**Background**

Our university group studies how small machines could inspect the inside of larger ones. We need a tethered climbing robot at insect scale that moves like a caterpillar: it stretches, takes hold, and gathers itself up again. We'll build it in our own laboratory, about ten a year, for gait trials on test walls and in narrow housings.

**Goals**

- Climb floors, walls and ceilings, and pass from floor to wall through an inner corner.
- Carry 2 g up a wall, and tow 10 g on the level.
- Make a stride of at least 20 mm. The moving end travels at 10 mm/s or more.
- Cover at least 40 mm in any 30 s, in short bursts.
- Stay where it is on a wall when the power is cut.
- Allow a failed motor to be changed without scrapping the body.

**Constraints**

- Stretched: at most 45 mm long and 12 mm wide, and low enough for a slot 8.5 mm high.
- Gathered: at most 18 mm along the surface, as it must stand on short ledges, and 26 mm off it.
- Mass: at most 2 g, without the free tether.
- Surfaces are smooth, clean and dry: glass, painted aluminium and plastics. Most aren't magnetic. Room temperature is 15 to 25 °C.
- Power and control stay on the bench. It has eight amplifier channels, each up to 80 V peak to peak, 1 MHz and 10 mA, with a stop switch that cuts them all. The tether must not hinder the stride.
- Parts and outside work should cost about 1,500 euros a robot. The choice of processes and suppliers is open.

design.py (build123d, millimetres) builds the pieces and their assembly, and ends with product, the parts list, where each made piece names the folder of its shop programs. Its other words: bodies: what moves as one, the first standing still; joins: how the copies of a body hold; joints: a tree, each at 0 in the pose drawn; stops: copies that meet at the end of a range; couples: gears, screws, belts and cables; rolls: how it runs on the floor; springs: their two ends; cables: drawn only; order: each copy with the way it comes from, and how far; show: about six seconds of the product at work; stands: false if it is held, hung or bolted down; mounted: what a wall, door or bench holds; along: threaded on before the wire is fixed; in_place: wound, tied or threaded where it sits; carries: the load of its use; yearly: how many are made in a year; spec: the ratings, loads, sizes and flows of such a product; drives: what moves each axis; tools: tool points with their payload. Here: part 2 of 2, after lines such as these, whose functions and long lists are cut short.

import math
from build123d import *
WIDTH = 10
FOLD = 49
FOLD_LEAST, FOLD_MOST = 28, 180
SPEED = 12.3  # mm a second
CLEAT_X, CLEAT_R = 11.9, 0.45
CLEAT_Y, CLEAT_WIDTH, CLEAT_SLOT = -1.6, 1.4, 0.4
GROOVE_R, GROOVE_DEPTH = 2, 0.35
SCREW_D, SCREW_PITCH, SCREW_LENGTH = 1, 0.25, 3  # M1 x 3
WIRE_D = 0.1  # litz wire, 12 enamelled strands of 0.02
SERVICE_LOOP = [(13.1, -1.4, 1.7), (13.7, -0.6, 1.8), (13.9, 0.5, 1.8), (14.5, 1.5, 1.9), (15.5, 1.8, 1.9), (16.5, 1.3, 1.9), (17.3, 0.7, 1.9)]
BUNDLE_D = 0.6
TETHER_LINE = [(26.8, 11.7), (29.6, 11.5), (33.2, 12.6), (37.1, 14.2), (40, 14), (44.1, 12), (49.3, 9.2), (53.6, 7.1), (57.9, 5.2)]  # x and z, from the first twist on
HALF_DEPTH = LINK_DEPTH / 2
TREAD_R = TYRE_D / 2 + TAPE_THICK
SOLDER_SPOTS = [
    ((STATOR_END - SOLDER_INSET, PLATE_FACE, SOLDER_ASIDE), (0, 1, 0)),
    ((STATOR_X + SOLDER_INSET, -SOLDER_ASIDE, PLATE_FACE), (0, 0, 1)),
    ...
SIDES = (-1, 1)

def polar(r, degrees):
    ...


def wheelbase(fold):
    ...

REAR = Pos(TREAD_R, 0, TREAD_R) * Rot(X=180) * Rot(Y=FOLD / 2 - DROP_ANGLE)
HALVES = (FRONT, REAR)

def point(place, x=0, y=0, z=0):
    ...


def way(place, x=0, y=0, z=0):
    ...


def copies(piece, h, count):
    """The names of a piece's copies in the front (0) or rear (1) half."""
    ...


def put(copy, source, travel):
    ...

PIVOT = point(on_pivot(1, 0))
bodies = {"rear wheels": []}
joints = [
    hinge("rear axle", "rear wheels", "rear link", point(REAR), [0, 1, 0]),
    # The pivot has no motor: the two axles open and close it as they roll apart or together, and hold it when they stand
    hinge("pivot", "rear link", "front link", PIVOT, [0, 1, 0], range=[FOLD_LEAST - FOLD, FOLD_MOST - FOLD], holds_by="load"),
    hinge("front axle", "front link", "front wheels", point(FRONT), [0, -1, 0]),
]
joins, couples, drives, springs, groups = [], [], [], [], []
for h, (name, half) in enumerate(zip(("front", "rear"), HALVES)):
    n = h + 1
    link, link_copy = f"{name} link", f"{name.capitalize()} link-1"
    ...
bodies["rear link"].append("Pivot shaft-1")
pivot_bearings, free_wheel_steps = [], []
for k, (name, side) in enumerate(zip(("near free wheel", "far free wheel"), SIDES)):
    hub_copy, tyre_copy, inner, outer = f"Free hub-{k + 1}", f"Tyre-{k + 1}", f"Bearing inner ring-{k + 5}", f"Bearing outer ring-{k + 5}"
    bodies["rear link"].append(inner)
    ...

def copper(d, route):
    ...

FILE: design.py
def tether():
    """Five wires a motor run from its plates and block to the link's cleat or groove, and from there free, through the service loop and past the pivot."""
    # From each solder bead to the cleat, with slack for the stator's pads
    leads = [
        [(9.9, 1.6, 0.9), (10.3, 1, 1.1), (10.4, 0, 1.3), (10.5, -0.9, 1.5), (10.9, -1.4, 1.6)],
        [(9.1, -0.8, 1.8), (10, -1.15, 1.75), (10.7, -1.55, 1.7)],
        [(10, -1.7, 1.1), (10.6, -1.7, 1.6)],
        [(9.4, -1.1, -1.7), (10.1, -1.5, -0.5), (10.4, -1.6, 0.8), (10.8, -1.6, 1.4)],
        [(10.3, -1.15, 1.15), (10.8, -1.45, 1.55)],
    ]
    # For each link: the floor on which its wires are bedded, and their way on from the loop
    ways = {
        "front link": (HALF_DEPTH, [(18.2, 0.2, 2)]),
        "rear link": (HALF_DEPTH - GROOVE_DEPTH / 2, [(19.7, 0, 1.5), (22, 0, 1.4)]),
    }
    bundle = [("rear link", Vector(x, 0, z)) for x, z in TETHER_LINE]
    wires = []
    for (link, (floor, onward)), half in zip(ways.items(), HALVES):
        for k, ((spot, outward), lead) in enumerate(zip(SOLDER_SPOTS, leads)):
            in_set = Vector(0, *polar(0.9 * WIRE_D, 360 * k / len(leads)))
            bedded = [Vector(CLEAT_X + end * CLEAT_R, CLEAT_Y, floor + 1.5 * WIRE_D) + in_set for end in SIDES]
            free = [Vector(p) + in_set for p in (*SERVICE_LOOP, *onward)]
            route = [(link, Vector(point(half, *p))) for p in (Vector(spot) + Vector(outward) * (WIRE_D / 2), *lead, *bedded, *free)]
            in_bundle = Vector(0, *polar(BUNDLE_D / 2 - WIRE_D / 2, 90 + 180 * len(wires) / len(leads)))
            wires.append(copper(WIRE_D, [*route, ("rear link", bundle[0][1] + in_bundle)]))
    return [*wires, copper(BUNDLE_D, bundle)]


def caterpillar_steps(*folds):
    """The climb: the front wheels roll up while the rear ones hold, then the rear ones follow while the front ones hold."""
    steps, fold, front, rear = [], FOLD, 0, 0
    for target in folds:
        for angle in [fold + (target - fold) * k / 3 for k in (1, 2, 3)]:
            stretch, tilt = wheelbase(angle) - wheelbase(fold), (angle - FOLD) / 2
            front, rear, fold = front + max(stretch, 0), rear + max(-stretch, 0), angle
            move = {"pivot": angle - FOLD, "rear axle": -tilt, "front axle": math.degrees(front / TREAD_R) + tilt, "roll": rear}
            steps.append({"move": {joint: round(value, 1) for joint, value in move.items()}, "seconds": round(abs(stretch) / SPEED, 2), "steady": True})
    return steps


RESIN = {"material": "resin", "finish": "#cfcabc plastic"}
STAINLESS = {"material": "stainless steel 303", "finish": "stainless steel"}
HARD_WIRE = {"material": "stainless spring steel 301", "finish": "stainless steel"}
BEARING = {"bought": "BEARING 0.5x1.5x0.6", "material": "stainless steel 420", "finish": "stainless steel"}
# Suns, planets and carriers are zirconium metallic glass
GEARBOX = {"bought": "micro planetary gearbox 2 x 7 mm, 3 stages, 64:1, metallic glass gears", "material": "stainless steel 304", "finish": "stainless steel"}

product = {
    "name": "Caterpillar-inspired insect-scale climbing robot",
    "yearly": 10,
    "pieces": {
        "Front link": {"folder": "front_link", **RESIN},
        "Rear link": {"folder": "rear_link", **RESIN},
        "Driven hub": {"folder": "driven_hub", **RESIN},
        "Free hub": {"folder": "free_hub", **RESIN},
        "Bevel gear": {"folder": "bevel_gear", **RESIN},
        "Axle gear": {"folder": "axle_gear", **RESIN},
        "Drive shim": {"folder": "drive_shim", "material": "PET", "finish": "#cfcabc plastic"},
        "Axle shim": {"bought": "shim washer 0.5 x 1 x 0.2, stainless, from a graded set", "material": "stainless steel 304", "finish": "stainless steel", "grams": 0.0009},
        "Axle": {"folder": "axle", **HARD_WIRE},
        "Pivot shaft": {"folder": "pivot_shaft", **HARD_WIRE},
        "Flange": {"folder": "flange", "material": "brass C360", "finish": "#5c4c2e brass"},
        "Stator": {"folder": "stator", "material": "phosphor bronze", "finish": "phosphor bronze"},
        "Rotor": {"folder": "rotor", **STAINLESS},
        "Contact piece": {"folder": "contact_piece", **STAINLESS},
        "End ring": {"folder": "end_ring", **STAINLESS},
        "Spring": {"folder": "spring", "material": "spring steel", "finish": "spring steel"},
        "Adhesive band": {"folder": "adhesive_band", "material": "foam", "finish": "#c4c4c4 plastic"},  # dry adhesive tape with a sticky back
        "Driven tyre": {"folder": "driven_tyre", "material": "rubber NBR", "finish": "#141416 rubber"},
        "Tyre": {"bought": "ORING 3.5x1.5", "material": "rubber NBR", "finish": "#141416 rubber"},
        "Piezo plate": {"bought": "hard PZT piezo plate 2 x 1.6 x 0.6, poled, 80 Vpp 525 kHz", "material": "ceramic", "finish": "#4a463f plastic", "grams": 0.015},
        "Stator pad": {"bought": "RTV silicone adhesive, neutral cure, 35 Shore A, to 200 C", "material": "silicone", "finish": "#d8d8d2 rubber", "grams": 0.00007},
        "Solder bead": {"bought": "low-melting solder Sn42Bi57Ag1", "material": "tin", "finish": "tin", "grams": 0.00015},
        "Screw": {"bought": "thread-forming watch screw M1 x 3, slotted head 1.6 x 0.5, stainless", "material": "stainless steel 304", "finish": "stainless steel", "grams": 0.025,
                  "threads": [{"male": True, "d": SCREW_D, "pitch": -SCREW_PITCH, "from": [0, 0, 0], "to": [0, 0, -SCREW_LENGTH]}]},
        "Bearing inner ring": {**BEARING, "grams": 0.0015},
        "Bearing outer ring": {**BEARING, "grams": 0.004},
        "Gearbox housing": {**GEARBOX, "grams": 0.0555},
        "Gearbox cover": {**GEARBOX, "grams": 0.0025},
        "Output carrier": {**GEARBOX, "grams": 0.0065},
        "Long sun carrier": {**GEARBOX, "grams": 0.0039},
        "Short sun carrier": {**GEARBOX, "grams": 0.0034},
        "Long planet": {**GEARBOX, "grams": 0.0007},
        "Short planet": {**GEARBOX, "grams": 0.00035},
        "Motor pinion": {**GEARBOX, "grams": 0.0014},
    },
    "bodies": bodies,
    "joins": joins,
    "joints": joints,
    "stops": [{"joint": "pivot", "at": angle - FOLD, "between": ["Front link-1", "Rear link-1"]} for angle in (FOLD_LEAST, FOLD_MOST)],
    "couples": couples,
    "drives": drives,
    "springs": springs,
    # Supply: a generator and amplifiers on the bench give each motor 80 V peak to peak at 525 kHz, about 10 mA a plate.
    # Each motor has five litz wires of 0.1, 4.6 ohms a metre: one for each plate, a quarter period after its neighbour, and the return on the bronze block.
    # The first five reach the front motor, the next five the rear one. Reversing the phases reverses a motor. The plates' outer faces are live, at 28 V rms.
    # Duty: a motor turns up to 0.9 W into heat, so the generator lets each run 4 s (two full strides) in any 30 s.
    # In a room at 23 C the stator then stays under 80 C, and behind its pads flange and screw under 45 C; the resin softens from 50 C.
    # The robot carries no board, brake, encoder or sensor; the amplifiers limit the current, and the bench's stop switch cuts their outputs.
    "cables": tether(),
    "order": [
        *groups,
        # The near bearing is glued on the pivot shaft first, 1 from its end, and is the head on which it stops
        {"group": "pivot pin", "steps": [{"put": ["Pivot shaft-1"]}, pivot_bearings[0]]},
        {"put": ["@rear half"]},
        put("@front half", way(REAR, x=1), 20),
        put("@pivot pin", [0, -1, 0], WIDTH),
        pivot_bearings[1],
        *free_wheel_steps,
        {"put": [f"Adhesive band-{k + 1}" for k in range(4)], "in_place": "wound"},
    ],
    "stands": False,
    "mounted": copies("Adhesive band", 1, 2),  # all four bands stick to the wall, and peel off as they roll
    "rolls": {"along": [0, 0, 1], "wheels": []},
    "show": caterpillar_steps(150, 30, 125, FOLD),
    "tools": [{"on": "Rear link-1", "at": PIVOT, "payload_kg": 0.002}],  # it has no tool or hook; its load is taken to act at the pivot
    "carries": [{"on": ["Pivot shaft-1"], "newtons": 0.02}, {"on": ["Rear link-1"], "newtons": 0.1}],  # 2 g up a wall; the 0.1 N is the pull of 10 g towed on the level
    "spec": {"grams": 1.7, "size": [None, WIDTH, None], "loads": [{"joint": drive["joint"], "newton_metres": drive["peak"]} for drive in drives]},
}
